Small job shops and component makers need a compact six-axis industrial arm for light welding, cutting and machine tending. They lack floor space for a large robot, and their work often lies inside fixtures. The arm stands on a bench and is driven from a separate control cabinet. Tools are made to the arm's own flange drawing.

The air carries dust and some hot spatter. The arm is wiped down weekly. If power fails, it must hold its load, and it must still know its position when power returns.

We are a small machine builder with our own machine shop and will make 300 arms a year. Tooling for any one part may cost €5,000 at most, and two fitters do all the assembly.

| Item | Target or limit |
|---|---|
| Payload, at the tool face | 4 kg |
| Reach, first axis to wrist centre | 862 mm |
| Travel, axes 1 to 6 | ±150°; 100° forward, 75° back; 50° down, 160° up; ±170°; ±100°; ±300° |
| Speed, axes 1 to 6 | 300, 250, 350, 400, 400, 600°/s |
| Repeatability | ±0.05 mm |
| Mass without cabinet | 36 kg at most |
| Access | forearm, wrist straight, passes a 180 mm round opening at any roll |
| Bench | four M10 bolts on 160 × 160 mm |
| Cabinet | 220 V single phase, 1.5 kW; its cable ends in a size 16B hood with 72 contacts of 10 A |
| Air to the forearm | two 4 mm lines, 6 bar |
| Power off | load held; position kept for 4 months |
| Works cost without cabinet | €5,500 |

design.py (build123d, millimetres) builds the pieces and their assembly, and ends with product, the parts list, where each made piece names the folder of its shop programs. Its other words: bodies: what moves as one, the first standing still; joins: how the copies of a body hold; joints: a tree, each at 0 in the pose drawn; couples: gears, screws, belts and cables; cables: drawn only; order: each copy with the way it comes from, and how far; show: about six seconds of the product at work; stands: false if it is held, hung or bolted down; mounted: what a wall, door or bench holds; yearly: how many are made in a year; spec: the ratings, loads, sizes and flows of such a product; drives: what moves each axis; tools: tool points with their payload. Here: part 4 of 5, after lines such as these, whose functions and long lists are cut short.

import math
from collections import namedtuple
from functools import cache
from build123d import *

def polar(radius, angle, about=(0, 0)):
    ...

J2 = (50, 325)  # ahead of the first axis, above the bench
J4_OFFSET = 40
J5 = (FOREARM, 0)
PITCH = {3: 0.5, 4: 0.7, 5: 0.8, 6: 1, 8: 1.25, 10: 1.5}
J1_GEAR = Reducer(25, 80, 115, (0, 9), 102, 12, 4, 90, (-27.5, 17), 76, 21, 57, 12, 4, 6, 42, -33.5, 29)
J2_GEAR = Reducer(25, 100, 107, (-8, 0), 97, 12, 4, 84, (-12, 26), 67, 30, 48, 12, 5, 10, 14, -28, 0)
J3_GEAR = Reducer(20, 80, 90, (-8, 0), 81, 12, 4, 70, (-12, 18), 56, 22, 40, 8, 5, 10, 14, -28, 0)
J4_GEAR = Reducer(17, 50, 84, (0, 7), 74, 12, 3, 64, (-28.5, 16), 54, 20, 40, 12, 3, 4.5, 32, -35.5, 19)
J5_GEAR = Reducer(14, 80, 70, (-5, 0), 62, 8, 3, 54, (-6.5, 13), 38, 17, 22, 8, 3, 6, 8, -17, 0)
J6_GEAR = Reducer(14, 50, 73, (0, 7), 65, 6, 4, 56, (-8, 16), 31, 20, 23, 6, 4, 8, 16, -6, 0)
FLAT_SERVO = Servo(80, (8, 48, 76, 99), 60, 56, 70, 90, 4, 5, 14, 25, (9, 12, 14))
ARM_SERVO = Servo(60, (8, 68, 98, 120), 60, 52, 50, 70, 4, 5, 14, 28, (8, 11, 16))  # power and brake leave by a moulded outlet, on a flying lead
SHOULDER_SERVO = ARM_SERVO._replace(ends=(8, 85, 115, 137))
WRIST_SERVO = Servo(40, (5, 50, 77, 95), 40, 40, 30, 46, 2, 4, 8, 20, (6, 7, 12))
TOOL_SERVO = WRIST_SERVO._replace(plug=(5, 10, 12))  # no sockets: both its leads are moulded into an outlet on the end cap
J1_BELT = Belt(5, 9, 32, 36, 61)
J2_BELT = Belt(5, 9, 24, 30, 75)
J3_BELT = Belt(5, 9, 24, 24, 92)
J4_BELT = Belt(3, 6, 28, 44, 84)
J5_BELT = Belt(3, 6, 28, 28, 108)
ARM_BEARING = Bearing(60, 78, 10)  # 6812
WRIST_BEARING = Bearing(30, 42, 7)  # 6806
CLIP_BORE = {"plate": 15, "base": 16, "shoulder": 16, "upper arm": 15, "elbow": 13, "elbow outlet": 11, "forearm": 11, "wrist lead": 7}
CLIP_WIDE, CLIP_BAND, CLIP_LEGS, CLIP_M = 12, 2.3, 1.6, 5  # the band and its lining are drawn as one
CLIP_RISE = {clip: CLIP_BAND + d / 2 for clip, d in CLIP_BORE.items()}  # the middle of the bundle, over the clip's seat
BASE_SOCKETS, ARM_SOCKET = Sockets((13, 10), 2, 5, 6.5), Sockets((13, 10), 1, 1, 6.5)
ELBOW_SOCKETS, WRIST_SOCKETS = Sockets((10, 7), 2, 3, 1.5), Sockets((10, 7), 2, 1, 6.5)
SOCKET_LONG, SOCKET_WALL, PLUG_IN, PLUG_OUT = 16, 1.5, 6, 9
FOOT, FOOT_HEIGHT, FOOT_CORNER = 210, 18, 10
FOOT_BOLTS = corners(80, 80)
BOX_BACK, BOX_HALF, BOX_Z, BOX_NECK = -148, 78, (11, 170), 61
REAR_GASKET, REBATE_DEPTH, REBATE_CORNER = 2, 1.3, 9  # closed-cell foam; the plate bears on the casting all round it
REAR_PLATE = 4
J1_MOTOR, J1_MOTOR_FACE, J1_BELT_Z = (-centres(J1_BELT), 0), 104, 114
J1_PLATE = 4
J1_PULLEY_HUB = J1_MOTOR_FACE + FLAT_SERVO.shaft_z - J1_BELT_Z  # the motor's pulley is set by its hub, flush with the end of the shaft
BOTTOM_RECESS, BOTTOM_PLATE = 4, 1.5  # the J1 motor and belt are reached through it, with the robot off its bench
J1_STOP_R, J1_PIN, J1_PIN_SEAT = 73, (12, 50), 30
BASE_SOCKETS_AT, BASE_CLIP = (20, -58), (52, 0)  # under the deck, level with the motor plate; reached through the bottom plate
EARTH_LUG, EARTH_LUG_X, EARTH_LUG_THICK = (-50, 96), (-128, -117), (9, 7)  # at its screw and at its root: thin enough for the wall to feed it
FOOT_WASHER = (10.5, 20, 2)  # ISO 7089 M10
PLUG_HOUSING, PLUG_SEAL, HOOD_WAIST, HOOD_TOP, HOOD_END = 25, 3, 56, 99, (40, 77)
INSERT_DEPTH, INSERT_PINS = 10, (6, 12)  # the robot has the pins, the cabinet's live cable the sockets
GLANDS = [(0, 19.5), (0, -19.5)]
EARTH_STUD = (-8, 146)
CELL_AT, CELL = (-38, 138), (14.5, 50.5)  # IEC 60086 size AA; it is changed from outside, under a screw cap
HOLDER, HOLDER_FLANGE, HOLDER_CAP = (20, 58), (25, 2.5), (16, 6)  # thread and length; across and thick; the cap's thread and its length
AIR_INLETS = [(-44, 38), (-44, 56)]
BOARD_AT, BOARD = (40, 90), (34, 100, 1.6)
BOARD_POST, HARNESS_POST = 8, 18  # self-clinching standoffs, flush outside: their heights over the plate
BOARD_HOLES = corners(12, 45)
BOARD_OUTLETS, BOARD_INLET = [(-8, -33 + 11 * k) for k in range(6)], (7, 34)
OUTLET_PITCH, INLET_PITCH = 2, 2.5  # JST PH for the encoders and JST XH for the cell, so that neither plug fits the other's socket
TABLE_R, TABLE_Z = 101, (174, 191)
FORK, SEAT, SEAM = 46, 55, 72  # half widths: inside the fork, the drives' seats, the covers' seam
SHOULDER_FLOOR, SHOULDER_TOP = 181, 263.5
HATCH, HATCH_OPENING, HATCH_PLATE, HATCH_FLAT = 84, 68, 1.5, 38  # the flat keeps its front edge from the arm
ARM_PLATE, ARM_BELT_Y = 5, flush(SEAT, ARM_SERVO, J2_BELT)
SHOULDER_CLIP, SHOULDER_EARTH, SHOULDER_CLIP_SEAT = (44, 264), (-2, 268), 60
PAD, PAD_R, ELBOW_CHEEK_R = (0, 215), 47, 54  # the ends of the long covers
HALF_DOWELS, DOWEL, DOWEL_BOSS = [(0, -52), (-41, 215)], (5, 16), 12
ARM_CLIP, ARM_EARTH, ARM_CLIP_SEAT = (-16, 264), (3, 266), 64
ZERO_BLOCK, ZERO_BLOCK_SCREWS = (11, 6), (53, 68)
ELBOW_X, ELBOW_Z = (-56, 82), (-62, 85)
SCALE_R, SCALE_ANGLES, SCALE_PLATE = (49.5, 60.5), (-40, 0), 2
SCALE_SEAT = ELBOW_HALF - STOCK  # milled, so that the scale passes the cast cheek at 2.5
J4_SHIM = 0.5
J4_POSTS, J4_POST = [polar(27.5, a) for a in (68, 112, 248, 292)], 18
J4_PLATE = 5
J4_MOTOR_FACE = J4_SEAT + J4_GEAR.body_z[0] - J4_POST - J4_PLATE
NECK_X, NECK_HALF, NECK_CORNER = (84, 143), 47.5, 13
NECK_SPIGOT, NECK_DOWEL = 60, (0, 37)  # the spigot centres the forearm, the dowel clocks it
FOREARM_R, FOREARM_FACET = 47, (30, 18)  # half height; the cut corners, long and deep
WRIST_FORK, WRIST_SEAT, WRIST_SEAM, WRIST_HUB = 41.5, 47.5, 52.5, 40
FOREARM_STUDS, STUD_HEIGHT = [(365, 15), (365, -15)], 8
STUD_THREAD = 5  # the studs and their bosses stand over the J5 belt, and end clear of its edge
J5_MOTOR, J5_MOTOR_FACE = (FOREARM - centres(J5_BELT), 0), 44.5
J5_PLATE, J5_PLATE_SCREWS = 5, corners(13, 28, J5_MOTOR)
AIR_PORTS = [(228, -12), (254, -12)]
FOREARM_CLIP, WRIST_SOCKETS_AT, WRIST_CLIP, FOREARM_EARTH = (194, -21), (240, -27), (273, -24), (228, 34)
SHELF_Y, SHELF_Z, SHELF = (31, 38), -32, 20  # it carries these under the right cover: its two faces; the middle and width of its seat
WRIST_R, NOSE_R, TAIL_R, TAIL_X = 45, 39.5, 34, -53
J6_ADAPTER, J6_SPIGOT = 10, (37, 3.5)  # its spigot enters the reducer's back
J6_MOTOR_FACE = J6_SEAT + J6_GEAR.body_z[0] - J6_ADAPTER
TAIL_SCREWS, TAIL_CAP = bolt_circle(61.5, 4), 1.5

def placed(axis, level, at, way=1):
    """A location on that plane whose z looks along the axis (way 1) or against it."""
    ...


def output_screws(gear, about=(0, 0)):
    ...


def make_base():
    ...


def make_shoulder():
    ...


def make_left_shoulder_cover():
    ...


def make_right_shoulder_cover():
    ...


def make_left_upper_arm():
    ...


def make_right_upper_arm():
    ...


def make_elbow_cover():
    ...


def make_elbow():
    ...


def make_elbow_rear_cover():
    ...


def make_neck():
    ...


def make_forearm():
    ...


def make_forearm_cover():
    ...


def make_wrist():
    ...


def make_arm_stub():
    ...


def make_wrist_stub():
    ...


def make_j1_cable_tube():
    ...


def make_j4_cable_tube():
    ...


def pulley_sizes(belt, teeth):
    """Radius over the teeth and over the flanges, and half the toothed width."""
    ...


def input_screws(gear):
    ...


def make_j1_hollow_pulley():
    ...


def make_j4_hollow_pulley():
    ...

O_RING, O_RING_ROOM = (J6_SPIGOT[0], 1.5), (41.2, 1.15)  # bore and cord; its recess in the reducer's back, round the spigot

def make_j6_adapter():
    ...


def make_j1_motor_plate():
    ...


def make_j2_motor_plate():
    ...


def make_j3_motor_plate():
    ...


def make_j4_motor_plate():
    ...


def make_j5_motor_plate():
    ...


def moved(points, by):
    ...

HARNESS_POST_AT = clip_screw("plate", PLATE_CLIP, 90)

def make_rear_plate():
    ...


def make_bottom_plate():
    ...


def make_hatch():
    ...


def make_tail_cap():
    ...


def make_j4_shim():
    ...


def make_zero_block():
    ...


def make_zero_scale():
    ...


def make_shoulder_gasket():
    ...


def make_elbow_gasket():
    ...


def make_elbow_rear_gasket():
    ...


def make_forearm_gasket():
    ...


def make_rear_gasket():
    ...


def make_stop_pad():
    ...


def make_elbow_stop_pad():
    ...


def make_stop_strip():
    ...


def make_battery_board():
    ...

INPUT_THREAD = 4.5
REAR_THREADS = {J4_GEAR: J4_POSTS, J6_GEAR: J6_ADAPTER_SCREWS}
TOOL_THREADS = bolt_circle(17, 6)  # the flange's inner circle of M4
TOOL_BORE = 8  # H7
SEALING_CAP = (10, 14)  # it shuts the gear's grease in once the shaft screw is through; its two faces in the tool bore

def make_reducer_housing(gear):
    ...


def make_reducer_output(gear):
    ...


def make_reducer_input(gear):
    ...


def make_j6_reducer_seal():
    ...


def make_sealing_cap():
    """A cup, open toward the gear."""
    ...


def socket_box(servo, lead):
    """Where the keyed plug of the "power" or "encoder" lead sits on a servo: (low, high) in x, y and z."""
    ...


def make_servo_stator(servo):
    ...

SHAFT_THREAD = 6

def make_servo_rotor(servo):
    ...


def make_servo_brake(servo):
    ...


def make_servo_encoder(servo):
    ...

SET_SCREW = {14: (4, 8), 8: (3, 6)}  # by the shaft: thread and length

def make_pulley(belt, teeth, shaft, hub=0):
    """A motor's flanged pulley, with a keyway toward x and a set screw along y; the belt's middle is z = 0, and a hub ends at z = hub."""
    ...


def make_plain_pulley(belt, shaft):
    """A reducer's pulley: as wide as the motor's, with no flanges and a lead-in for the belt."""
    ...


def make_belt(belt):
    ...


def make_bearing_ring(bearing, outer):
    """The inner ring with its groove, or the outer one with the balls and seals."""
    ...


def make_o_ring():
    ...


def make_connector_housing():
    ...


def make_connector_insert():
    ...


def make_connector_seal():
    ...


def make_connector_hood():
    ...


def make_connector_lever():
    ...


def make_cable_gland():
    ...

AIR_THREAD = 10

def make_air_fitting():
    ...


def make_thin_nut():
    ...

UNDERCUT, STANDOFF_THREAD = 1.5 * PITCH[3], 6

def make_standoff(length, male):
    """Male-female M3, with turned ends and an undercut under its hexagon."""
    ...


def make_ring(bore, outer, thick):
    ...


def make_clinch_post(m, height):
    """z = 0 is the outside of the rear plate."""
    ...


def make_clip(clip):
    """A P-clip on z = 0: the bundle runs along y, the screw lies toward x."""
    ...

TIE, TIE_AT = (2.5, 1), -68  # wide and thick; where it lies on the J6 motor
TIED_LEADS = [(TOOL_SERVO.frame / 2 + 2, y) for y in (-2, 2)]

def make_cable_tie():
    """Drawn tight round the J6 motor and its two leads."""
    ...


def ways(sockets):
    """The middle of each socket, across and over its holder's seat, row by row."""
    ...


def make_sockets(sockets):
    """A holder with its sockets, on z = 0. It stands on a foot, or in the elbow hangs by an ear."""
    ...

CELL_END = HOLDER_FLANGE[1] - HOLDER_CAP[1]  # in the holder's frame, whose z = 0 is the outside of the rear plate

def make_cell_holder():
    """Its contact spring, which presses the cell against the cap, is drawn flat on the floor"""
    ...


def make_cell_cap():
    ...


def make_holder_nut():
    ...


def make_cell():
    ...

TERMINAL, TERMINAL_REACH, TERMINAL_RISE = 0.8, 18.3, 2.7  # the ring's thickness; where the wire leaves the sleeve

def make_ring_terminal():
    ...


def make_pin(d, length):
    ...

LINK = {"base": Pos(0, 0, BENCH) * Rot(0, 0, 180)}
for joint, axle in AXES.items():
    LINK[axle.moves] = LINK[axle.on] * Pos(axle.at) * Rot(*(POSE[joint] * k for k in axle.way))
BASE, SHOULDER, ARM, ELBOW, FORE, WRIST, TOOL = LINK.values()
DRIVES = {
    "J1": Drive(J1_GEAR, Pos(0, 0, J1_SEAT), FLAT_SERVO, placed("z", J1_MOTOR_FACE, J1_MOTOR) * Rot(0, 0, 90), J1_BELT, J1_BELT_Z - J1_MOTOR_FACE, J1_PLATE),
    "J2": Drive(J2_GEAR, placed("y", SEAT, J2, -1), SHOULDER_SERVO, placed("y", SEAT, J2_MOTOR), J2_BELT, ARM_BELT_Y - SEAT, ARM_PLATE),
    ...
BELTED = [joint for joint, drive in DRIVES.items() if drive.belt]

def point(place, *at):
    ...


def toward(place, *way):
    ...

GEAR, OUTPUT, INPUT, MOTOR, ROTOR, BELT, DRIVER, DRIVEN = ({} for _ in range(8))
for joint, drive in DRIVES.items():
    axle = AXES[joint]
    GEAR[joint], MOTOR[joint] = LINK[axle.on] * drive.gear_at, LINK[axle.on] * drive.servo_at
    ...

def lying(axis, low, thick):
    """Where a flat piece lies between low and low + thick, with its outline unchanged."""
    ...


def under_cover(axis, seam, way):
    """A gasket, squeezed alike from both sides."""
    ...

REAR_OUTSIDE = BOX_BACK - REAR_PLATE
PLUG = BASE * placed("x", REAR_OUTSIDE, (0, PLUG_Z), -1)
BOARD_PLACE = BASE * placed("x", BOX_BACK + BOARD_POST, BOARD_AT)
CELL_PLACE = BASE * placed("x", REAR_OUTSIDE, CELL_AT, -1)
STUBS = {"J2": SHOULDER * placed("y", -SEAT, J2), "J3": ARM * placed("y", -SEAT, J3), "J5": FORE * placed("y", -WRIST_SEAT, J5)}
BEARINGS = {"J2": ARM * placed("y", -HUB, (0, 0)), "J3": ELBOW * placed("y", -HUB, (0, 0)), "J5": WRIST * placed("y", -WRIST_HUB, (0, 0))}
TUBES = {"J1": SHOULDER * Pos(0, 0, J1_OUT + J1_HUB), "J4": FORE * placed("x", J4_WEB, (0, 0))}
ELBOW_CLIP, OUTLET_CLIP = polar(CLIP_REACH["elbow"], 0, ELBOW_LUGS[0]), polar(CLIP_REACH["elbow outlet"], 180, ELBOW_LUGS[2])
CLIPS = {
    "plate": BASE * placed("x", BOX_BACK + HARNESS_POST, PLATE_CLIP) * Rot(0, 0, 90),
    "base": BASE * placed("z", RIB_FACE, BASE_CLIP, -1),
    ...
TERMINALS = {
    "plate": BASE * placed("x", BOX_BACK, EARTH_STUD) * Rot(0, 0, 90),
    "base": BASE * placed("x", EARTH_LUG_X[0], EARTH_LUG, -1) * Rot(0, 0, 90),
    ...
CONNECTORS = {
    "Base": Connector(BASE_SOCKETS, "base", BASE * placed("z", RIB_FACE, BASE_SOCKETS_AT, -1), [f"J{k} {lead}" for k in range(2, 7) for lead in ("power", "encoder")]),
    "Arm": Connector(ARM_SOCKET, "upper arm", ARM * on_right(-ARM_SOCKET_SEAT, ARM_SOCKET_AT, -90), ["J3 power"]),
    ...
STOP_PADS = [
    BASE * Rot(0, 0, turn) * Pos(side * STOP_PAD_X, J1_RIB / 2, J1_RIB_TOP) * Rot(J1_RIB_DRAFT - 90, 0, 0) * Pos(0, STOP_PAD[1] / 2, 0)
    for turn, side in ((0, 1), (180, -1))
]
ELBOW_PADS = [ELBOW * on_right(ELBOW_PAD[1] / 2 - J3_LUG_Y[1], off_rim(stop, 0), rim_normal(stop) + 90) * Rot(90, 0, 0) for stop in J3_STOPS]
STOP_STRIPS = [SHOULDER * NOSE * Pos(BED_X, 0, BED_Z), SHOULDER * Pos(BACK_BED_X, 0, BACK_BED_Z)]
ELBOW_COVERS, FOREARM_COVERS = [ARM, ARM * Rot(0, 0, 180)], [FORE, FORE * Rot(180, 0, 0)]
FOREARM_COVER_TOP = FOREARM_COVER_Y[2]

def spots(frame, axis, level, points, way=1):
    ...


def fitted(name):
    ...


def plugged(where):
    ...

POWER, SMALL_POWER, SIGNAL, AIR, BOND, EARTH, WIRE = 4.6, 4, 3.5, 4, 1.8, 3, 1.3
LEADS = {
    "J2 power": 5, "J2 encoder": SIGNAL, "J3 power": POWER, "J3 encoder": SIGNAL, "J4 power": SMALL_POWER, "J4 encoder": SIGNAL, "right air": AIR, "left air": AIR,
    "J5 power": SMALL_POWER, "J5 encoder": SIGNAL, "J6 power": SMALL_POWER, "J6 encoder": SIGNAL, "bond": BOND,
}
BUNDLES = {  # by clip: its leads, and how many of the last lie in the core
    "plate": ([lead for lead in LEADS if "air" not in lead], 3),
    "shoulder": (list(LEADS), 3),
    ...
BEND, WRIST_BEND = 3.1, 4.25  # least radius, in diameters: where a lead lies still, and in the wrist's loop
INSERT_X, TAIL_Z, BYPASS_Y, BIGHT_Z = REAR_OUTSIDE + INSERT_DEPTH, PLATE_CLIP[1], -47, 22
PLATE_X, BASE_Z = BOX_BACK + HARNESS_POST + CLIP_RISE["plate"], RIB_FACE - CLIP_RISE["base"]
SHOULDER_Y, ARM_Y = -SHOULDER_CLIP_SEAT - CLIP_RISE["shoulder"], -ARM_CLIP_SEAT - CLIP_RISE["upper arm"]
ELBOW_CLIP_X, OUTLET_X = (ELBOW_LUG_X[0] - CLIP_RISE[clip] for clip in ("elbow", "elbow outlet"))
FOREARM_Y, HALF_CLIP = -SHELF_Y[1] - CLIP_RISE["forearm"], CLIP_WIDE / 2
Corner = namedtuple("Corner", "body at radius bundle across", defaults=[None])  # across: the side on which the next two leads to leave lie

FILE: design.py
TAILS = {  # from the rear plate; their bight lets it come off with its leads on
    "insert": Corner("base", (INSERT_X, 3, TAIL_Z), 0, "plate", (0, 0, 1)),
    "before the plate clip": Corner("base", (PLATE_X, 3, TAIL_Z), 19.5, "plate"),
    "after the plate clip": Corner("base", (PLATE_X, BYPASS_Y, TAIL_Z), 19.5, "plate"),
    "past the J1 motor": Corner("base", (-55, BYPASS_Y, TAIL_Z), 40, "plate"),
    "down to the bight": Corner("base", (-15, -26, BIGHT_Z), 40, "shoulder"),
    "into the bight": Corner("base", (32, -26, BIGHT_Z), 21, "shoulder"),
    "out of the bight": Corner("base", (32, -70, BIGHT_Z), 21, "shoulder"),
    "base": Corner("base", (BASE_SOCKETS_AT[0] - SOCKET_LONG, -70, BIGHT_Z), 0, "shoulder"),
}
TRUNK = {  # from the base to the elbow
    "base": Corner("base", (BASE_CLIP[0], BASE_CLIP[1] - HALF_CLIP, BASE_Z), 0, "shoulder", (1, 0, 0)),
    "after the base clip": Corner("base", (BASE_CLIP[0], 58, BASE_Z), 30, "shoulder"),
    "down the barrel": Corner("base", (BASE_CLIP[0], 58, 30), 27, "shoulder"),
    "along the floor": Corner("base", (60, 0, 30), 27, "shoulder"),
    "under J1": Corner("base", (0, 0, 30), 27, "shoulder"),
    "over J1": Corner("shoulder", (0, 0, 186), 22, "shoulder", (0, -1, 0)),
    "before the J2 motor": Corner("shoulder", (SHOULDER_CLIP[0], 0, 201), 22, "shoulder"),
    "into the cheek": Corner("shoulder", (SHOULDER_CLIP[0], SHOULDER_Y, 212), 22, "shoulder"),
    "shoulder": Corner("shoulder", (SHOULDER_CLIP[0], SHOULDER_Y, SHOULDER_CLIP[1] + HALF_CLIP), 0, "shoulder"),
    "into J2": Corner("shoulder", (SHOULDER_CLIP[0], SHOULDER_Y, J2[1]), 28, "upper arm"),
    "out of J2": Corner("upper arm", (0, -6, 0), 30, "upper arm"),
    "under the J3 motor": Corner("upper arm", (0, -6, 182), 21, "upper arm", (1, 0, 0)),
    "round the J3 motor": Corner("upper arm", (0, -77, 182), 21, "upper arm"),
    "before the arm clip": Corner("upper arm", (ARM_CLIP[0], ARM_Y, ARM_CLIP[1] - 18), 80, "upper arm"),
    "upper arm": Corner("upper arm", (ARM_CLIP[0], ARM_Y, ARM_CLIP[1] + HALF_CLIP), 0, "upper arm"),
    "after the arm clip": Corner("upper arm", (ARM_CLIP[0], ARM_Y, 305), 100, "elbow"),
    "up the J3 loop": Corner("upper arm", (-46, -76, 411), 27, "elbow"),
    "over the J3 loop": Corner("upper arm", (32, -97, 438), 27, "elbow"),
    "into J3": Corner("upper arm", (14, -54, 372), 27, "elbow"),
    "out of J3": Corner("elbow", (0, ELBOW_CLIP[0], 0), 27, "elbow"),
    "under the elbow clip": Corner("elbow", (ELBOW_CLIP_X, ELBOW_CLIP[0], 0), 25, "elbow"),
    "elbow": Corner("elbow", (ELBOW_CLIP_X, ELBOW_CLIP[0], ELBOW_CLIP[1] + HALF_CLIP), 0, "elbow"),
    "over the elbow clip": Corner("elbow", (ELBOW_CLIP_X, ELBOW_CLIP[0], 58), 18, "elbow"),
    "past the lug": Corner("elbow", (-22, ELBOW_CLIP[0], 62), 40, "elbow"),
    "under the roof": Corner("elbow", (-4, -23, 64), 0, "elbow"),
}
FORE_TRUNK = {  # from the elbow to the forearm
    "elbow outlet": Corner("elbow", (OUTLET_X, OUTLET_CLIP[0], OUTLET_CLIP[1] + HALF_CLIP), 0, "forearm", (0, -1, 0)),
    "under the outlet clip": Corner("elbow", (OUTLET_X, OUTLET_CLIP[0], 1), 22, "forearm"),
    "over the J4 motor": Corner("elbow", (-10, 15, 1), 22, "forearm"),
    "into J4": Corner("elbow", (14, 0, J4_OFFSET), 26, "forearm"),
    "out of J4": Corner("forearm", (165, 0, 0), 80, "forearm"),
    "into the J4 loop": Corner("forearm", (268, 30, -36), 28, "forearm"),
    "up the J4 loop": Corner("forearm", (268, 32, 33), 28, "forearm"),
    "over the J4 loop": Corner("forearm", (163, -38, 33), 26, "forearm"),
    "out of the J4 loop": Corner("forearm", (164, FOREARM_Y, FOREARM_CLIP[1]), 24, "forearm"),
    "forearm": Corner("forearm", (FOREARM_CLIP[0] + HALF_CLIP, FOREARM_Y, FOREARM_CLIP[1]), 0, "forearm"),
}
Station = namedtuple("Station", "corner body at heading")


def bent(points, bodies, radii):
    """The start, middle and end of the bend at each corner of a line."""
    stations = [Station(0, bodies[0], points[0], (points[1] - points[0]).normalized())]
    for k in range(1, len(points) - 1):
        enter, leave = (points[k] - points[k - 1]).normalized(), (points[k + 1] - points[k]).normalized()
        half = math.radians(enter.get_angle(leave)) / 2
        reach, bulge = radii[k] * math.tan(half), (leave - enter) * radii[k] * math.tan(half / 2) / (2 * math.cos(half))
        bend = [(points[k] - enter * reach, enter), (points[k] + bulge, (enter + leave).normalized()), (points[k] + leave * reach, leave)]
        stations += [Station(k, bodies[k], *spot) for spot in (bend if half > 0.3 else bend[::2] if reach > 0.5 else bend[1:2])]
    return stations + [Station(len(points) - 1, bodies[-1], points[-1], (points[-1] - points[-2]).normalized())]


def slot(lead, bundle):
    """Where a lead lies in a bundle: in the ring, against the clip, or in the core."""
    leads, inner = BUNDLES[bundle]
    layer, across = (leads[-inner:], CLIP_BORE[bundle] - 2 * SMALL_POWER) if lead in leads[-inner:] else (leads[:-inner], CLIP_BORE[bundle])
    before = sum(LEADS[other] for other in layer[1 : layer.index(lead) + 1]) - LEADS[lead] / 2
    return polar((across - LEADS[lead]) / 2 * (len(layer) > 1), 360 * before / sum(LEADS[other] for other in layer))


def in_trunk(lead, length, first=None, last=None):
    """One lead's stations in a length of the harness, from one corner to another."""
    names, trunk = list(length), list(length.values())
    stations, across, before = [], None, None
    for station in bent([point(LINK[c.body], *c.at) for c in trunk], [c.body for c in trunk], [c.radius for c in trunk]):
        corner = trunk[station.corner]
        if corner.across and (not before or before.corner != station.corner):
            across = toward(LINK[corner.body], *corner.across)
        elif (hinge := before.heading.cross(station.heading)).length > 1e-6:
            across = across.rotate(Axis((0, 0, 0), hinge), before.heading.get_angle(station.heading))
        up, before = station.heading.cross(across).normalized(), station
        if names.index(first or names[0]) <= station.corner <= names.index(last or names[-1]):
            a, b = slot(lead, corner.bundle)
            stations.append(station._replace(at=station.at + up.cross(station.heading) * a + up * b))
    return stations


def alone(d, body, *points):
    return bent(list(points), [body] * len(points), [BEND * d] * len(points))


def on_link(link, *points):
    return [point(LINK[link], *at) for at in points]


def plug_way(joint, lead, mouth, reach):
    """The last two points of a lead: in front of its plug, and on it. The plug faces "out", toward the "shaft", to the "rear" or "aside"."""
    (x0, x1), (y0, y1), (z0, z1) = socket_box(DRIVES[joint].servo, lead)
    x, y, z = (x0 + x1) / 2, (y0 + y1) / 2, (z0 + z1) / 2
    at, way = {"out": ((x1, y, z), (1, 0, 0)), "shaft": ((x, y, z1), (0, 0, 1)), "rear": ((x, y, z0), (0, 0, -1)), "aside": ((x, y0, z), (0, -1, 0))}[mouth]
    return point(MOTOR[joint], Vector(at) + Vector(way) * reach), point(MOTOR[joint], at)


def terminal_way(link, reach):
    """The last two points of a wire: in front of its terminal's sleeve, and on it."""
    return [point(TERMINALS[link], 0, -TERMINAL_REACH - k, TERMINAL_RISE) for k in (reach, 0)]


def socket_way(where, lead, reach, aside=0):
    """The last two points of a lead that ends in a connector: behind its socket, and on it."""
    sockets, _, place, leads = CONNECTORS[where]
    y, z = ways(sockets)[leads.index(lead)]
    return [point(place, -SOCKET_LONG - k, y + aside, z) for k in (reach, 0)]


def from_plug(where, lead, reach, aside=0):
    """The first two points of a lead that starts there: on its plug, and in front of it."""
    sockets, _, place, leads = CONNECTORS[where]
    y, z = ways(sockets)[leads.index(lead)]
    return [point(place, PLUG_OUT + k, y + aside, z) for k in (0, reach)]


def leaving(lead, body, shared, straight, *points):
    """A lead that leaves the bundle straight behind a clip, so that no joint pulls on its plug, and goes on by points."""
    return shared + alone(LEADS[lead], body, shared[-1].at, shared[-1].at + shared[-1].heading * straight, *points)[1:]


def joining(lead, body, onward, straight, *points):
    """A lead that comes by points, and goes on in the bundle."""
    return alone(LEADS[lead], body, *points, onward[0].at - onward[0].heading * straight, onward[0].at)[:-1] + onward


def cable(d, finish, stations):
    return {"d": d, "finish": finish, "through": [[s.body, list(s.at), list(s.heading)] for s in stations]}


ORANGE, GREEN, GREEN_YELLOW = "orange rubber", "green rubber", "#9acd32 plastic"
BLUE, BOND_ASIDE = "blue plastic", 4
WRIST_LEAD_Y, WRIST_LOOP_Y = -SHELF_Y[1] - CLIP_RISE["wrist lead"], -60
WRIST_LOOP = [(-85, WRIST_CLIP[1]), (20, WRIST_CLIP[1]), (20, 24), (-46, 24), (-46, WRIST_CLIP[1])]  # from J5: a loop under the right cover takes up the wrist's swing


def as_cable(lead, stations):
    return cable(LEADS[lead], {"power": ORANGE, "encoder": GREEN, "air": BLUE, "bond": GREEN_YELLOW}[lead.split()[-1]], stations)


def to_base(lead, way=None, aside=0):
    """From the rear plate's insert round the bight to its socket in the base; the upper rows are reached from further back."""
    reach = 36 - 4.5 * (CONNECTORS["Base"].leads.index(way or lead) // BASE_SOCKETS.columns) + aside
    return leaving(lead, "base", in_trunk(lead, TAILS), reach, *socket_way("Base", way or lead, reach, aside))


def from_base(lead, last, way=None, aside=0):
    """From its plug in the base, through the clip and on in the trunk."""
    return joining(lead, "base", in_trunk(lead, TRUNK, last=last), 14, *from_plug("Base", way or lead, 19, aside))


def to_elbow(lead, shared):
    """From the end of the trunk round to its socket in the elbow."""
    return leaving(lead, "elbow", shared, 22, *socket_way("Elbow", lead, 22))


def from_elbow(lead):
    """From its plug in the elbow, through J4 to the forearm's clip."""
    return joining(lead, "elbow", in_trunk(lead, FORE_TRUNK), 5, *from_plug("Elbow", lead, 16))


def motor_leads():
    """The power and the encoder lead of each motor, from the connector's insert; those of J1 with a bight, those of J6 as far as the forearm's sockets."""
    last_runs = {
        "J2 power": ("shoulder", 17, *on_link("shoulder", (4, -64, 287)), *plug_way("J2", "power", "rear", 34)),
        "J2 encoder": ("shoulder", 12, *plug_way("J2", "encoder", "aside", 56)),
        "J3 power": ("upper arm", 64, *socket_way("Arm", "J3 power", 30)),
        "J3 encoder": ("upper arm", 14, *on_link("upper arm", (12, -86, 288)), *plug_way("J3", "encoder", "rear", 22)),
        "J4 power": ("elbow", 14, *on_link("elbow", (-18, -4, 52)), *plug_way("J4", "power", "out", 14)),
        "J4 encoder": ("elbow", 12, *on_link("elbow", (-58, 5, 50)), *plug_way("J4", "encoder", "out", 14)),
        "J5 power": ("forearm", 10, *on_link("forearm", (238, -34, 4)), *plug_way("J5", "power", "out", 20)),
        "J5 encoder": ("forearm", 8, *plug_way("J5", "encoder", "out", 40)),
        "J6 power": ("forearm", 8, *socket_way("Wrist", "J6 power", 8)),
        "J6 encoder": ("forearm", 8, *socket_way("Wrist", "J6 encoder", 8)),
    }
    j1_power = *on_link("base", (INSERT_X, 8, 94), (-121, 8, 94), (-121, 46, 94), (-10, 46, 94)), *plug_way("J1", "power", "aside", 45)
    j1_encoder = *on_link("base", (INSERT_X, 10, 60), (-121, 10, 60), (-121, 46, 46), (-20, 46, 46)), *plug_way("J1", "encoder", "aside", 48)
    leads = [cable(POWER, ORANGE, alone(POWER, "base", *j1_power)), cable(SIGNAL, GREEN, alone(SIGNAL, "base", *j1_encoder))]
    for lead, (link, straight, *points) in last_runs.items():
        runs = [to_base(lead)]
        if link == "forearm":
            runs.append(to_elbow(lead, from_base(lead, None)))
        runs.append(leaving(lead, link, from_elbow(lead) if link == "forearm" else from_base(lead, link), straight, *points))
        leads += [as_cable(lead, run) for run in runs]
    flying = alone(POWER, "upper arm", *from_plug("Arm", "J3 power", 12), *plug_way("J3", "power", "rear", 59))
    return leads + [as_cable("J3 power", flying)]


def wrist_leads():
    """The J6 motor's own leads: from their plugs through their clip, round the loop, through the stub and under the tie."""
    leads, outlet = [], socket_box(TOOL_SERVO, "encoder")[2][1]
    for lead, side, (rise, across) in zip(("J6 power", "J6 encoder"), (1, -1), TIED_LEADS[::-1]):
        d = LEADS[lead]
        beside = side * (CLIP_BORE["wrist lead"] - d) / 2
        clip = on_link("forearm", *[(WRIST_CLIP[0] + x, WRIST_LEAD_Y + beside, WRIST_CLIP[1]) for x in (-HALF_CLIP - 4, HALF_CLIP + 6)])
        loop = on_link("forearm", *[(x, WRIST_LOOP_Y + side * d / 2, z) for x, z in moved([*WRIST_LOOP, (-2 * side, 0)], J5)])
        still, turning = [*from_plug("Wrist", lead, 5), *clip, *loop], [point(MOTOR["J6"], rise, -across, z) for z in (-J6_MOTOR_FACE, outlet)]
        radii = [BEND * d] * 3 + [WRIST_BEND * SMALL_POWER] * (len(still) - 1)
        leads.append(as_cable(lead, bent(still + turning, ["forearm"] * len(still) + ["wrist"] * 2, radii)))
    return leads


def bond_wires():
    """One wire goes with the bundle from each link's earth terminal to the next, and at last to the wrist's plug."""
    bond = "bond"
    to_arm = joining(bond, "shoulder", in_trunk(bond, TRUNK, "into J2", "upper arm"), 6, *terminal_way("shoulder", 6)[::-1])
    round_j3 = joining(bond, "upper arm", in_trunk(bond, TRUNK, "up the J3 loop", "elbow"), 50, *terminal_way("upper arm", 20)[::-1])
    to_forearm = joining(bond, "elbow", in_trunk(bond, FORE_TRUNK), 8, *terminal_way("elbow", 8)[::-1])
    wires = [
        to_base(bond, "J2 power", BOND_ASIDE),
        leaving(bond, "shoulder", from_base(bond, "shoulder", "J2 power", BOND_ASIDE), 22, *terminal_way("shoulder", 6)),
        leaving(bond, "upper arm", to_arm, 24, *terminal_way("upper arm", 10)),
        leaving(bond, "elbow", round_j3, 8, *on_link("elbow", (-56, 2, 56)), *terminal_way("elbow", 10)),
        leaving(bond, "forearm", to_forearm, 8, *terminal_way("forearm", 10)),
        alone(BOND, "forearm", *terminal_way("forearm", 6)[::-1], *on_link("forearm", (212, -55, -4)), *socket_way("Wrist", "J6 power", 9, BOND_ASIDE)),
    ]
    return [as_cable(bond, wire) for wire in wires]


def air_tubes():
    """From the unions in the rear plate through the bight and past the base's sockets; they part at the elbow's."""
    tubes = []
    for lead, (y, z), (x, side), level, arch in zip(("right air", "left air"), AIR_INLETS, AIR_PORTS, (60, 72), (-8, -2)):
        bight = joining(lead, "base", in_trunk(lead, TAILS, "down to the bight"), 12, *on_link("base", (REAR_OUTSIDE + AIR_THREAD, y, z), (-56, y, z)))
        trunk = in_trunk(lead, TRUNK)
        past = *on_link("base", (-24, -42, level), (4, -37, level), (44, -37, level + 10)), trunk[0].at - trunk[0].heading * 9, trunk[0].at
        onward = leaving(lead, "forearm", from_elbow(lead), 9, *on_link("forearm", (224, -42, arch), (x, side, arch), (x, side, AIR_THREAD - FOREARM_R)))
        tubes += [as_cable(lead, to_elbow(lead, leaving(lead, "base", bight, 42, *past) + trunk[1:])), as_cable(lead, onward)]
    return tubes


def base_wires():
    """The battery pair of each encoder, the cell's lead and the two earths; that of the base is long enough to let the rear plate off."""
    top, turn, wires = BOX_BACK + BOARD_POST + BOARD[2], INSERT_X + 15, []
    (y_in, z_in), tags, (y_cell, z_cell) = moved([BOARD_INLET], BOARD_AT)[0], REAR_OUTSIDE + HOLDER[1] - 6, CELL_AT
    for pole, finish in ((1, "red plastic"), (-1, "black plastic")):
        near, outlet, inlet = turn + pole, pole * OUTLET_PITCH / 2, pole * INLET_PITCH / 2
        runs = [[(top, y + outlet, z), (near, y + outlet, z), (near, 13 - pole, z), (INSERT_X, 13 - pole, z)] for y, z in moved(BOARD_OUTLETS, BOARD_AT)]
        runs.append([(tags + pole, y_cell + HOLDER[0] / 2, z_cell), (tags + pole, -15, z_cell), (near + 6, y_in - inlet, z_in), (top, y_in - inlet, z_in)])
        wires += [cable(WIRE, finish, alone(WIRE, "base", *on_link("base", *run))) for run in runs]
    plate = *on_link("base", (INSERT_X, 4, 112), (-124, 4, 112), (-124, 22, EARTH_STUD[1])), *terminal_way("plate", 12)
    base = *on_link("base", (INSERT_X, -4, EARTH_LUG[1]), (-116, -4, EARTH_LUG[1]), (-116, -4, 152), (-131, -18, 152)), *terminal_way("base", 14)
    return wires + [cable(EARTH, GREEN_YELLOW, alone(EARTH, "base", *run)) for run in (plate, base)]


if __name__ == "__main__":
    elbow_cover, forearm_cover, arm_stub = make_elbow_cover(), make_forearm_cover(), make_arm_stub()
    shoulder_gasket, elbow_gasket, forearm_gasket = make_shoulder_gasket(), make_elbow_gasket(), make_forearm_gasket()
    arm_pulley, wrist_pulley = make_pulley(J3_BELT, J3_BELT.driver, ARM_SERVO.shaft), make_pulley(J5_BELT, J5_BELT.driver, WRIST_SERVO.shaft)
    servo_makers = make_servo_stator, make_servo_rotor, make_servo_brake, make_servo_encoder
    wrist_stator, wrist_rotor, wrist_brake, wrist_encoder = (make(WRIST_SERVO) for make in servo_makers)
    outer_ring, inner_ring = make_bearing_ring(ARM_BEARING, True), make_bearing_ring(ARM_BEARING, False)
    lever, gland, air_fitting, thin_nut, washer, dowel = make_connector_lever(), make_cable_gland(), make_air_fitting(), make_thin_nut(), make_ring(*FOOT_WASHER), make_pin(*DOWEL)
    bracket_stud, long_post, board_post = make_standoff(STUD_HEIGHT, STUD_THREAD), make_standoff(J4_POST, STANDOFF_THREAD), make_clinch_post(3, BOARD_POST)
    big_clip, terminal, stop_pad, elbow_pad, stop_strip = make_clip("plate"), make_ring_terminal(), make_stop_pad(), make_elbow_stop_pad(), make_stop_strip()
    assembly = Compound(children=[
        BASE * make_base(),  # Base-1
        SHOULDER * make_shoulder(),  # Shoulder-1
        SHOULDER * make_left_shoulder_cover(),  # Left shoulder cover-1
        SHOULDER * make_right_shoulder_cover(),  # Right shoulder cover-1
        ARM * make_left_upper_arm(),  # Left upper arm-1
        ARM * make_right_upper_arm(),  # Right upper arm-1
        *[place * elbow_cover for place in ELBOW_COVERS],  # Elbow cover
        ELBOW * make_elbow(),  # Elbow-1
        ELBOW * make_elbow_rear_cover(),  # Elbow rear cover-1
        FORE * make_neck(),  # Neck-1
        FORE * make_forearm(),  # Forearm-1
        *[place * forearm_cover for place in FOREARM_COVERS],  # Forearm cover
        WRIST * make_wrist(),  # Wrist-1
        STUBS["J2"] * arm_stub,  # Arm stub-1
        STUBS["J3"] * arm_stub,  # Arm stub-2
        STUBS["J5"] * make_wrist_stub(),  # Wrist stub-1
        TUBES["J1"] * make_j1_cable_tube(),  # J1 cable tube-1
        TUBES["J4"] * make_j4_cable_tube(),  # J4 cable tube-1
        MOTOR["J6"] * make_j6_adapter(),  # J6 adapter-1
        MOTOR["J6"] * Pos(0, 0, J6_ADAPTER + O_RING_ROOM[1] / 2) * make_o_ring(),  # J6 O-ring-1
        BASE * lying("z", J1_MOTOR_FACE, J1_PLATE) * make_j1_motor_plate(),  # J1 motor plate-1
        SHOULDER * lying("y", SEAT, ARM_PLATE) * make_j2_motor_plate(),  # J2 motor plate-1
        ARM * lying("y", SEAT, ARM_PLATE) * make_j3_motor_plate(),  # J3 motor plate-1
        ELBOW * lying("x", J4_MOTOR_FACE, J4_PLATE) * make_j4_motor_plate(),  # J4 motor plate-1
        FORE * lying("y", J5_MOTOR_FACE, J5_PLATE) * make_j5_motor_plate(),  # J5 motor plate-1
        BASE * lying("x", REAR_OUTSIDE, REAR_PLATE) * make_rear_plate(),  # Rear plate-1
        BASE * lying("z", BOTTOM_RECESS - BOTTOM_PLATE, BOTTOM_PLATE) * make_bottom_plate(),  # Bottom plate-1
        SHOULDER * lying("z", SHOULDER_TOP, HATCH_PLATE) * make_hatch(),  # Hatch-1
        WRIST * lying("x", TAIL_X - TAIL_CAP, TAIL_CAP) * make_tail_cap(),  # Tail cap-1
        ELBOW * lying("x", ELBOW_X[1], J4_SHIM) * make_j4_shim(),  # J4 shim-1
        ARM * lying("x", ELBOW_CHEEK_R - 1, ZERO_BLOCK[1]) * make_zero_block(),  # Zero block-1
        ELBOW * lying("y", SCALE_SEAT, SCALE_PLATE) * make_zero_scale(),  # Zero scale-1
        *[place * stop_pad for place in STOP_PADS],  # Stop pad
        *[place * stop_strip for place in STOP_STRIPS],  # Stop strip
        *[place * elbow_pad for place in ELBOW_PADS],  # Elbow stop pad
        SHOULDER * Pos(J1_STOP_R, 0, TABLE_Z[0] + J1_PIN_SEAT - J1_PIN[1]) * make_pin(*J1_PIN),  # J1 stop pin-1
        BASE * lying("x", BOX_BACK + (REBATE_DEPTH - REAR_GASKET) / 2, REAR_GASKET) * make_rear_gasket(),  # Rear gasket-1
        *[SHOULDER * under_cover("y", way * SEAM, way) * shoulder_gasket for way in (1, -1)],  # Shoulder gasket
        *[place * under_cover("y", SEAM, 1) * elbow_gasket for place in ELBOW_COVERS],  # Elbow gasket
        ELBOW * under_cover("x", ELBOW_X[0], -1) * make_elbow_rear_gasket(),  # Elbow rear gasket-1
        *[place * under_cover("y", WRIST_SEAM, 1) * forearm_gasket for place in FOREARM_COVERS],  # Forearm gasket
        BOARD_PLACE * make_battery_board(),  # Battery board-1
        GEAR["J1"] * make_reducer_housing(J1_GEAR),  # J1 reducer housing-1
        OUTPUT["J1"] * make_reducer_output(J1_GEAR),  # J1 reducer output-1
        INPUT["J1"] * make_reducer_input(J1_GEAR),  # J1 reducer input-1
        GEAR["J2"] * make_reducer_housing(J2_GEAR),  # J2 reducer housing-1
        OUTPUT["J2"] * make_reducer_output(J2_GEAR),  # J2 reducer output-1
        INPUT["J2"] * make_reducer_input(J2_GEAR),  # J2 reducer input-1
        GEAR["J3"] * make_reducer_housing(J3_GEAR),  # J3 reducer housing-1
        OUTPUT["J3"] * make_reducer_output(J3_GEAR),  # J3 reducer output-1
        INPUT["J3"] * make_reducer_input(J3_GEAR),  # J3 reducer input-1
        GEAR["J4"] * make_reducer_housing(J4_GEAR),  # J4 reducer housing-1
        OUTPUT["J4"] * make_reducer_output(J4_GEAR),  # J4 reducer output-1
        INPUT["J4"] * make_reducer_input(J4_GEAR),  # J4 reducer input-1
        GEAR["J5"] * make_reducer_housing(J5_GEAR),  # J5 reducer housing-1
        OUTPUT["J5"] * make_reducer_output(J5_GEAR),  # J5 reducer output-1
        INPUT["J5"] * make_reducer_input(J5_GEAR),  # J5 reducer input-1
        GEAR["J6"] * make_reducer_housing(J6_GEAR),  # J6 reducer housing-1

        OUTPUT["J6"] * make_reducer_output(J6_GEAR),  # J6 reducer output-1
        INPUT["J6"] * make_reducer_input(J6_GEAR),  # J6 reducer input-1
        GEAR["J6"] * make_j6_reducer_seal(),  # J6 reducer seal-1
        OUTPUT["J6"] * make_sealing_cap(),  # Sealing cap-1
        MOTOR["J1"] * make_servo_stator(FLAT_SERVO),  # Base servo stator-1
        MOTOR["J2"] * make_servo_stator(SHOULDER_SERVO),  # Shoulder servo stator-1
        MOTOR["J3"] * make_servo_stator(ARM_SERVO),  # Arm servo stator-1
        *[MOTOR[joint] * wrist_stator for joint in ("J4", "J5")],  # Wrist servo stator
        MOTOR["J6"] * make_servo_stator(TOOL_SERVO),  # Tool servo stator-1
        ROTOR["J1"] * make_servo_rotor(FLAT_SERVO),  # Base servo rotor-1
        ROTOR["J2"] * make_servo_rotor(SHOULDER_SERVO),  # Shoulder servo rotor-1
        ROTOR["J3"] * make_servo_rotor(ARM_SERVO),  # Arm servo rotor-1
        *[ROTOR[joint] * wrist_rotor for joint in ("J4", "J5")],  # Wrist servo rotor
        ROTOR["J6"] * make_servo_rotor(TOOL_SERVO),  # Tool servo rotor-1
        MOTOR["J1"] * make_servo_brake(FLAT_SERVO),  # Base servo brake-1
        MOTOR["J2"] * make_servo_brake(SHOULDER_SERVO),  # Shoulder servo brake-1
        MOTOR["J3"] * make_servo_brake(ARM_SERVO),  # Arm servo brake-1
        *[MOTOR[joint] * wrist_brake for joint in ("J4", "J5")],  # Wrist servo brake
        MOTOR["J6"] * make_servo_brake(TOOL_SERVO),  # Tool servo brake-1
        MOTOR["J1"] * make_servo_encoder(FLAT_SERVO),  # Base servo encoder-1
        MOTOR["J2"] * make_servo_encoder(SHOULDER_SERVO),  # Shoulder servo encoder-1
        MOTOR["J3"] * make_servo_encoder(ARM_SERVO),  # Arm servo encoder-1
        *[MOTOR[joint] * wrist_encoder for joint in ("J4", "J5")],  # Wrist servo encoder
        MOTOR["J6"] * make_servo_encoder(TOOL_SERVO),  # Tool servo encoder-1
        DRIVER["J1"] * make_pulley(J1_BELT, J1_BELT.driver, FLAT_SERVO.shaft, J1_PULLEY_HUB),  # J1 motor pulley-1
        DRIVEN["J1"] * make_j1_hollow_pulley(),  # J1 hollow pulley-1
        *[DRIVER[joint] * arm_pulley for joint in ("J2", "J3")],  # Arm pulley
        DRIVEN["J2"] * make_plain_pulley(J2_BELT, J2_GEAR.shaft),  # J2 reducer pulley-1
        DRIVEN["J3"] * make_plain_pulley(J3_BELT, J3_GEAR.shaft),  # J3 reducer pulley-1
        *[DRIVER[joint] * wrist_pulley for joint in ("J4", "J5")],  # Wrist pulley
        DRIVEN["J5"] * make_plain_pulley(J5_BELT, J5_GEAR.shaft),  # J5 reducer pulley-1
        DRIVEN["J4"] * make_j4_hollow_pulley(),  # J4 hollow pulley-1
        BELT["J1"] * make_belt(J1_BELT),  # J1 belt-1
        BELT["J2"] * make_belt(J2_BELT),  # J2 belt-1
        BELT["J3"] * make_belt(J3_BELT),  # J3 belt-1
        BELT["J4"] * make_belt(J4_BELT),  # J4 belt-1
        BELT["J5"] * make_belt(J5_BELT),  # J5 belt-1
        *[BEARINGS[joint] * outer_ring for joint in ("J2", "J3")],  # Arm bearing outer ring
        *[BEARINGS[joint] * inner_ring for joint in ("J2", "J3")],  # Arm bearing inner ring
        BEARINGS["J5"] * make_bearing_ring(WRIST_BEARING, True),  # Wrist bearing outer ring-1
        BEARINGS["J5"] * make_bearing_ring(WRIST_BEARING, False),  # Wrist bearing inner ring-1
        PLUG * make_connector_housing(),  # Connector housing-1
        PLUG * make_connector_insert(),  # Connector insert-1
        PLUG * make_connector_seal(),  # Connector seal-1
        PLUG * make_connector_hood(),  # Connector hood-1
        *[PLUG * Rot(0, 0, turn) * lever for turn in (0, 180)],  # Connector lever
        *[place * gland for place in spots(PLUG, "z", HOOD_TOP, GLANDS)],  # Cable gland
        *[place * air_fitting for place in spots(BASE, "x", REAR_OUTSIDE, AIR_INLETS, -1) + spots(FORE, "z", -FOREARM_R, AIR_PORTS, -1)],  # Air fitting
        *[place * thin_nut for place in spots(BASE, "x", BOX_BACK, AIR_INLETS)],  # Air fitting nut
        *[place * board_post for place in spots(BASE, "x", REAR_OUTSIDE, moved(BOARD_HOLES, BOARD_AT))],  # Board post
        BASE * placed("x", REAR_OUTSIDE, HARNESS_POST_AT) * make_clinch_post(CLIP_M, HARNESS_POST),  # Harness post-1
        *[place * long_post for place in spots(GEAR["J4"], "z", J4_GEAR.body_z[0], J4_POSTS, -1)],  # J4 plate post
        *[place * bracket_stud for side in FOREARM_COVERS for place in spots(side, "y", FOREARM_COVER_TOP, FOREARM_STUDS)],  # Bracket stud
        *[CLIPS[clip] * big_clip for clip in ("plate", "upper arm")],  # Harness clip
        CLIPS["base"] * make_clip("base"),  # Base clip-1
        CLIPS["shoulder"] * make_clip("shoulder"),  # Shoulder clip-1
        CLIPS["elbow"] * make_clip("elbow"),  # Elbow clip-1
        CLIPS["elbow outlet"] * make_clip("elbow outlet"),  # Elbow outlet clip-1
        CLIPS["forearm"] * make_clip("forearm"),  # Forearm clip-1
        CLIPS["wrist lead"] * make_clip("wrist lead"),  # Wrist lead clip-1
        CONNECTORS["Base"].place * make_sockets(BASE_SOCKETS),  # Base sockets-1
        CONNECTORS["Arm"].place * make_sockets(ARM_SOCKET),  # Arm sockets-1
        CONNECTORS["Elbow"].place * make_sockets(ELBOW_SOCKETS),  # Elbow sockets-1
        CONNECTORS["Wrist"].place * make_sockets(WRIST_SOCKETS),  # Wrist sockets-1
        *plugged("Base"),  # Base plug
        *plugged("Arm"),  # Arm plug
        *plugged("Elbow"),  # Elbow plug
        *plugged("Wrist"),  # Wrist plug
        MOTOR["J6"] * Pos(0, 0, TIE_AT) * make_cable_tie(),  # Cable tie-1
        CELL_PLACE * make_cell_holder(),  # Cell holder-1
        CELL_PLACE * make_cell_cap(),  # Cell cap-1
        BASE * placed("x", BOX_BACK, CELL_AT) * make_holder_nut(),  # Cell holder nut-1
        CELL_PLACE * Pos(0, 0, CELL_END - CELL[1]) * make_cell(),  # Encoder cell-1
        *[place * terminal for place in TERMINALS.values()],  # Earth terminal
        *[place * dowel for place in spots(ARM, "y", -DOWEL[1] / 2 - 1, HALF_DOWELS) + spots(FORE, "x", NECK_X[1] - 10, [NECK_DOWEL])],  # Dowel
        *[place * washer for place in spots(BASE, "z", FOOT_HEIGHT, FOOT_BOLTS)],  # Foot washer
        *fitted("Arm screw"),  # Arm screw
        *fitted("Arm socket screw"),  # Arm socket screw
        *fitted("Base clip screw"),  # Base clip screw
        *fitted("Base earth screw"),  # Base earth screw
        *fitted("Base socket screw"),  # Base socket screw
        *fitted("Blanking plug"),  # Blanking plug
        *fitted("Board screw"),  # Board screw
        *fitted("Bottom plate screw"),  # Bottom plate screw
        *fitted("Bracket screw"),  # Bracket screw
        *fitted("Connector screw"),  # Connector screw
        *fitted("Elbow clip screw"),  # Elbow clip screw
        *fitted("Elbow earth screw"),  # Elbow earth screw
        *fitted("Elbow outlet clip screw"),  # Elbow outlet clip screw
        *fitted("Elbow rear cover screw"),  # Elbow rear cover screw
        *fitted("Elbow socket screw"),  # Elbow socket screw
        *fitted("Elbow zero screw"),  # Elbow zero screw
        *fitted("Foot bolt"),  # Foot bolt
        *fitted("Forearm clip screw"),  # Forearm clip screw
        *fitted("Forearm earth screw"),  # Forearm earth screw
        *fitted("Hatch screw"),  # Hatch screw
        *fitted("J1 motor screw"),  # J1 motor screw
        *fitted("J1 motor set screw"),  # J1 motor set screw
        *fitted("J1 output screw"),  # J1 output screw
        *fitted("J1 plate screw"),  # J1 plate screw
        *fitted("J1 pulley screw"),  # J1 pulley screw
        *fitted("J1 reducer screw"),  # J1 reducer screw
        *fitted("J1 tube screw"),  # J1 tube screw
        *fitted("J2 motor screw"),  # J2 motor screw
        *fitted("J2 motor set screw"),  # J2 motor set screw
        *fitted("J2 output screw"),  # J2 output screw
        *fitted("J2 plate screw"),  # J2 plate screw
        *fitted("J2 pulley screw"),  # J2 pulley screw
        *fitted("J2 reducer screw"),  # J2 reducer screw
        *fitted("J2 stub screw"),  # J2 stub screw
        *fitted("J3 motor screw"),  # J3 motor screw
        *fitted("J3 motor set screw"),  # J3 motor set screw
        *fitted("J3 output screw"),  # J3 output screw
        *fitted("J3 plate screw"),  # J3 plate screw
        *fitted("J3 pulley screw"),  # J3 pulley screw
        *fitted("J3 reducer screw"),  # J3 reducer screw
        *fitted("J3 stub screw"),  # J3 stub screw
        *fitted("J4 motor screw"),  # J4 motor screw
        *fitted("J4 motor set screw"),  # J4 motor set screw
        *fitted("J4 output screw"),  # J4 output screw
        *fitted("J4 plate screw"),  # J4 plate screw
        *fitted("J4 pulley screw"),  # J4 pulley screw
        *fitted("J4 reducer screw"),  # J4 reducer screw
        *fitted("J4 tube screw"),  # J4 tube screw
        *fitted("J5 motor screw"),  # J5 motor screw
        *fitted("J5 motor set screw"),  # J5 motor set screw
        *fitted("J5 output screw"),  # J5 output screw
        *fitted("J5 plate screw"),  # J5 plate screw
        *fitted("J5 pulley screw"),  # J5 pulley screw
        *fitted("J5 reducer screw"),  # J5 reducer screw
        *fitted("J5 stop screw"),  # J5 stop screw
        *fitted("J5 stub screw"),  # J5 stub screw
        *fitted("J6 adapter screw"),  # J6 adapter screw
        *fitted("J6 motor screw"),  # J6 motor screw
        *fitted("J6 reducer screw"),  # J6 reducer screw
        *fitted("J6 shaft screw"),  # J6 shaft screw
        *fitted("Left elbow cover screw"),  # Left elbow cover screw
        *fitted("Left forearm cover screw"),  # Left forearm cover screw
        *fitted("Left shoulder cover screw"),  # Left shoulder cover screw
        *fitted("Neck screw"),  # Neck screw
        *fitted("Neck zero screw"),  # Neck zero screw
        *fitted("Plate clip screw"),  # Plate clip screw
        *fitted("Plate earth screw"),  # Plate earth screw
        *fitted("Rear plate screw"),  # Rear plate screw
        *fitted("Rear sunk screw"),  # Rear sunk screw
        *fitted("Right elbow cover screw"),  # Right elbow cover screw
        *fitted("Right forearm cover screw"),  # Right forearm cover screw
        *fitted("Right shoulder cover screw"),  # Right shoulder cover screw
        *fitted("Shoulder clip screw"),  # Shoulder clip screw
        *fitted("Shoulder earth screw"),  # Shoulder earth screw
        *fitted("Tail cap screw"),  # Tail cap screw
        *fitted("Upper arm clip screw"),  # Upper arm clip screw
        *fitted("Upper arm earth screw"),  # Upper arm earth screw
        *fitted("Wrist lead clip screw"),  # Wrist lead clip screw
        *fitted("Wrist socket screw"),  # Wrist socket screw
        *fitted("Zero block screw"),  # Zero block screw
        *fitted("Zero scale screw"),  # Zero scale screw
    ])


# ================================================================ product

WHITE, CAST, BAR, STEEL, SHEET_ALLOY, RUBBER = "#f1f3f5 paint", "aluminium A356", "aluminium 6061-T6", "steel DC01", "aluminium 5052-H32", "rubber NBR"
# Hatch, tail cap, bottom plate, shim and the halves of the upper arm are bedded metal on metal in flange sealant, which isn't drawn
MADE = {
    (CAST, WHITE): ["Base", "Shoulder", "Left shoulder cover", "Right shoulder cover", "Left upper arm", "Right upper arm", "Elbow cover", "Elbow", "Elbow rear cover", "Neck", "Forearm", "Forearm cover", "Wrist"],
    (BAR, "aluminium"): ["Arm stub", "Wrist stub", "J1 hollow pulley", "J4 hollow pulley", "J6 adapter"],
    ("acetal (POM)", "white plastic"): ["J1 cable tube", "J4 cable tube"],
    (STEEL, "zinc steel"): [f"{joint} motor plate" for joint in BELTED] + ["Bottom plate"],
    (STEEL, "blackened steel"): ["Rear plate", "J4 shim", "Zero scale"],
    (SHEET_ALLOY, WHITE): ["Hatch", "Tail cap"],
    (SHEET_ALLOY, "aluminium"): ["Zero block"],
    (RUBBER, "#d4d7db rubber"): ["Shoulder gasket", "Elbow gasket", "Elbow rear gasket", "Forearm gasket"],
    (RUBBER, "black rubber"): ["Stop pad", "Elbow stop pad"],
    (RUBBER, "#f1f3f5 rubber"): ["Stop strip"],
    ("foam", "black rubber"): ["Rear gasket"],
    ("FR4", "green plastic"): ["Battery board"],
}
pieces = {name: {"folder": name.lower().replace(" ", "_"), "material": material, "finish": finish} for (material, finish), names in MADE.items() for name in names}


def bought(name, material, finish, grams, *threads, **more):
    return {"bought": name, "material": material, "finish": finish, "grams": grams, **({"threads": sum(threads, [])} if threads else {}), **more}


def thread(m, points, start, end, male=False, pitch=None):
    return [{"male": male, "d": m, "pitch": pitch or PITCH[m], "from": [*at, start], "to": [*at, end]} for at in points]


# By joint: the unit's kind, its rated torque in N m, and the grams of housing, output and input
REDUCERS = {
    "J1": ("hollow unit", 63, 1430, 420, 200),
    "J2": ("high-torque unit", 87, 1000, 350, 150),
    "J3": ("high-torque unit", 44, 650, 230, 100),
    "J4": ("hollow unit", 16, 680, 200, 120),
    "J5": ("high-torque unit", 10, 270, 100, 40),
    "J6": ("unit with tool flange", 5.4, 410, 60, 50),
}
for joint, (kind, torque, *grams) in REDUCERS.items():
    gear = DRIVES[joint].gear
    name = f"strain wave reducer, {kind} {gear.size}, {gear.ratio} to 1, {torque} N m, with crossed roller bearing and lip seals"
    rear = [thread(3, REAR_THREADS[gear], gear.body_z[0], gear.body_z[0] + 7)] if gear in REAR_THREADS else []
    name += ", ordered with four M3 threads in its input cover" * len(rear)
    face = thread(gear.out_m, output_screws(gear) + TOOL_THREADS * (gear is J6_GEAR), gear.out_z, gear.out_z - gear.out_depth)
    end = [thread(3, input_screws(gear), gear.shaft_z, gear.shaft_z + INPUT_THREAD)] if gear.bore else []
    pieces[f"{joint} reducer housing"] = bought(name, "alloy steel", "bright steel", grams[0], *rear)
    pieces[f"{joint} reducer output"] = bought(name, "bearing steel", "grey steel", grams[1], face)
    pieces[f"{joint} reducer input"] = bought(name, "alloy steel", "bright steel", grams[2], *end)
pieces["J6 reducer seal"] = bought(name, "rubber NBR", "black rubber", 2)

# By family: its joints, watts, rated torque (the brake holds as much), and the grams of stator, rotor, brake and encoder
SERVOS = {
    "Base servo": (["J1"], 400, 1.27, 1020, 420, 460, 100),
    "Shoulder servo": (["J2"], 600, 1.91, 1020, 420, 420, 90),
    "Arm servo": (["J3"], 400, 1.27, 780, 330, 400, 90),
    "Wrist servo": (["J4", "J5"], 100, 0.32, 250, 100, 160, 40),
    "Tool servo": (["J6"], 100, 0.32, 250, 100, 160, 40),
}
SERVO = {}
for family, (joints, watts, torque, *grams) in SERVOS.items():
    servo = DRIVES[joints[0]].servo
    name = f"AC servo motor {servo.frame} frame, 200 V {watts} W, {torque} N m at 3000 rpm, 6000 rpm at most, with 24 V brake {torque} N m and 17-bit absolute encoder"
    name += {TOOL_SERVO: ", shaft seal and flying robot leads for 360 degrees of twist a metre", ARM_SERVO: ", power and brake on a flying lead"}.get(servo, "")
    pieces[f"{family} stator"] = bought(name, "electrical steel", "black paint", grams[0])
    pieces[f"{family} rotor"] = bought(name, "alloy steel", "bright steel", grams[1], thread(3, [(0, 0)], servo.shaft_z, servo.shaft_z - SHAFT_THREAD))
    pieces[f"{family} brake"] = bought(name, "mild steel", "dark grey paint", grams[2])
    pieces[f"{family} encoder"] = bought(name, "PBT-GF30", "#a02020 plastic", grams[3])
    SERVO |= {joint: [f"{family} {part}-{k}" for part in ("stator", "rotor", "brake", "encoder")] for k, joint in enumerate(joints, 1)}

for name, belt, teeth, shaft, form, grams in (
    ("J1 motor pulley", J1_BELT, J1_BELT.driver, FLAT_SERVO.shaft, "two flanges and hub", 70),
    ("Arm pulley", J3_BELT, J3_BELT.driver, ARM_SERVO.shaft, "two flanges", 31),
    ("Wrist pulley", J5_BELT, J5_BELT.driver, WRIST_SERVO.shaft, "two flanges", 13),
    ("J2 reducer pulley", J2_BELT, J2_BELT.driven, J2_GEAR.shaft, "no flanges", 48),
    ("J3 reducer pulley", J3_BELT, J3_BELT.driven, J3_GEAR.shaft, "no flanges", 28),
    ("J5 reducer pulley", J5_BELT, J5_BELT.driven, J5_GEAR.shaft, "no flanges", 11),
):
    m = SET_SCREW[shaft][0]
    radial = [{"male": False, "d": m, "pitch": PITCH[m], "from": [0, shaft / 2, 0], "to": [0, pulley_sizes(belt, teeth)[0], 0]}]
    pieces[name] = bought(f"timing pulley HTD {belt.pitch}M, {teeth} teeth, {belt.width} mm belt, bore {shaft}, keyway, {form}", "aluminium 6061", "aluminium", grams, radial)
for joint in BELTED:
    pitch, width, _, _, teeth = DRIVES[joint].belt
    pieces[f"{joint} belt"] = bought(f"timing belt HTD {pitch}M, {pitch} mm pitch, {width} wide, {pitch * teeth} long", "rubber", "black rubber", round(pitch**2 * width * teeth / 1450), flexible=True)
for name, number, bearing, grams in (("Arm", 6812, ARM_BEARING, (62, 42)), ("Wrist", 6806, WRIST_BEARING, (15, 10))):
    for ring, weight in zip(("outer", "inner"), grams):
        pieces[f"{name} bearing {ring} ring"] = bought(f"sealed ball bearing {number}-2RS C3, {bearing.bore} x {bearing.outer} x {bearing.width}", "bearing steel", "ground steel", weight)

SOCKET = f"heavy-duty connector size 16B, bulkhead housing with male crimp insert, {math.prod(INSERT_PINS)} pins and earth, 250 V 10 A"
CENTRE = [(0, 0)]
HOLDER_THREADS = thread(HOLDER[0], CENTRE, 0, -12, True, 1.5), thread(HOLDER_CAP[0], CENTRE, HOLDER_FLANGE[1], CELL_END - 1.5, pitch=1)
pieces |= {
    "Connector housing": bought(SOCKET, "aluminium A380", "#74777a paint", 90),
    "Connector insert": bought(SOCKET, "PC", "light grey plastic", 130),
    "Connector seal": bought(SOCKET, "rubber NBR", "black rubber", 4),
    # The hood's own insert belongs to the cabinet's cables, and is left out with them
    "Connector hood": bought("hood size 16B, high, two M25 entries on top", "aluminium A380", "#85888b paint", 190, thread(25, GLANDS, HOOD_TOP, HOOD_TOP - 8, pitch=1.5)),
    "Connector lever": bought("locking lever, spring clip for size 16B housings", "stainless steel 304", "bright steel", 25),
    "Cable gland": bought("cable gland M25 x 1.5, polyamide", "PA6", "#a9adaf plastic", 22, thread(25, CENTRE, 0, -8, True, 1.5)),
    "Air fitting": bought("push-in bulkhead union M8, 4 mm tube, 10 bar", "brass", "nickel", 8, thread(8, CENTRE, 0, -AIR_THREAD, True)),
    "Air fitting nut": {"bought": "ISO4035 M8"},
    "Board post": {"bought": f"STANDOFF M3x{REAR_PLATE + BOARD_POST}"},
    "Harness post": {"bought": f"STANDOFF M5x{REAR_PLATE + HARNESS_POST}"},
    "Encoder cell": bought("primary lithium cell ER14505, 3.6 V 2.6 Ah", "stainless steel 304", "#6a3fa0 plastic", 18),
    "Cell holder": bought("panel-mount battery holder for one AA cell, M20 x 1.5, with spring contact, panel seal and two leads in a JST XH plug", "PA6", "black plastic", 12, *HOLDER_THREADS),
    "Cell cap": bought("sealed screw cap M16 x 1 of the battery holder, with contact and coin slot", "PA6", "black plastic", 3, thread(HOLDER_CAP[0], CENTRE, HOLDER_FLANGE[1], CELL_END, True, 1)),
    "Cell holder nut": bought("lock nut M20 x 1.5, polyamide", "PA6", "black plastic", 1, thread(HOLDER[0], CENTRE, 0, 5, pitch=1.5)),
    "J1 stop pin": bought(f"parallel pin ISO 2338, {J1_PIN[0]} m6 x {J1_PIN[1]}, stainless A2, annealed", "stainless steel 304", "bright steel", 45),
    "Cable tie": bought("cable tie 2.5 x 200, heat-stabilised polyamide", "PA6", "black plastic", 0.5, flexible=True),
    "Sealing cap": bought(f"sealing end cap {TOOL_BORE} x {SEALING_CAP[1] - SEALING_CAP[0]}, NBR on a steel cup", "rubber NBR", "black rubber", 0.4),
    "Earth terminal": bought("crimp ring terminal M4, 1.5-2.5 mm2, earth", "copper", "tin", 1),
    "J6 O-ring": {"bought": f"ORING {O_RING[0]}x{O_RING[1]}"},
    "Dowel": {"bought": f"ISO2338 {DOWEL[0]}x{DOWEL[1]}"},
    "Foot washer": {"bought": "ISO7089 M10"},
}
for name, length, male, grams in (("Bracket stud", STUD_HEIGHT, STUD_THREAD, 1.72), ("J4 plate post", J4_POST, STANDOFF_THREAD, 4)):
    ends = thread(3, CENTRE, -UNDERCUT, -male, True), thread(3, CENTRE, length, length - STANDOFF_THREAD)
    pieces[name] = bought(f"male-female hexagon standoff M3 x {length} + {male}, 5.5 across flats, brass", "brass", "nickel", grams, *ends)
for where, kinds, grams in (
    ("Base", "ten keyed and latched pairs of 8 poles, 250 V 10 A", (38, 2)),
    ("Arm", "one keyed and latched pair of 8 poles, 250 V 10 A", (6, 2)),
    ("Elbow", "four keyed and latched pairs of 8 poles, 250 V 4 A, and two couplings for 4 mm air tube, 10 bar", (12, 1)),
    ("Wrist", "two keyed and latched pairs of 8 poles, 250 V 4 A", (7, 1)),
):
    for part, finish, weight in zip(("sockets", "plug"), ("black plastic", "light grey plastic"), grams):
        pieces[f"{where} {part}"] = bought(f"modular in-line crimp connector, holder with {kinds}", "PA6", finish, weight)
for name, clip, grams in (
    ("Harness clip", "plate", 9), ("Base clip", "base", 9), ("Shoulder clip", "shoulder", 9), ("Elbow clip", "elbow", 8),
    ("Elbow outlet clip", "elbow outlet", 7), ("Forearm clip", "forearm", 7), ("Wrist lead clip", "wrist lead", 5),
):
    pieces[name] = bought(f"rubber-lined P-clip DIN 3016, {CLIP_BORE[clip]} mm, {CLIP_WIDE} wide, M{CLIP_M}", "mild steel", "black rubber", grams)
BRIGHT_SCREWS = ("Foot bolt", "Arm screw", "Elbow zero screw", "Neck zero screw", "Blanking plug")
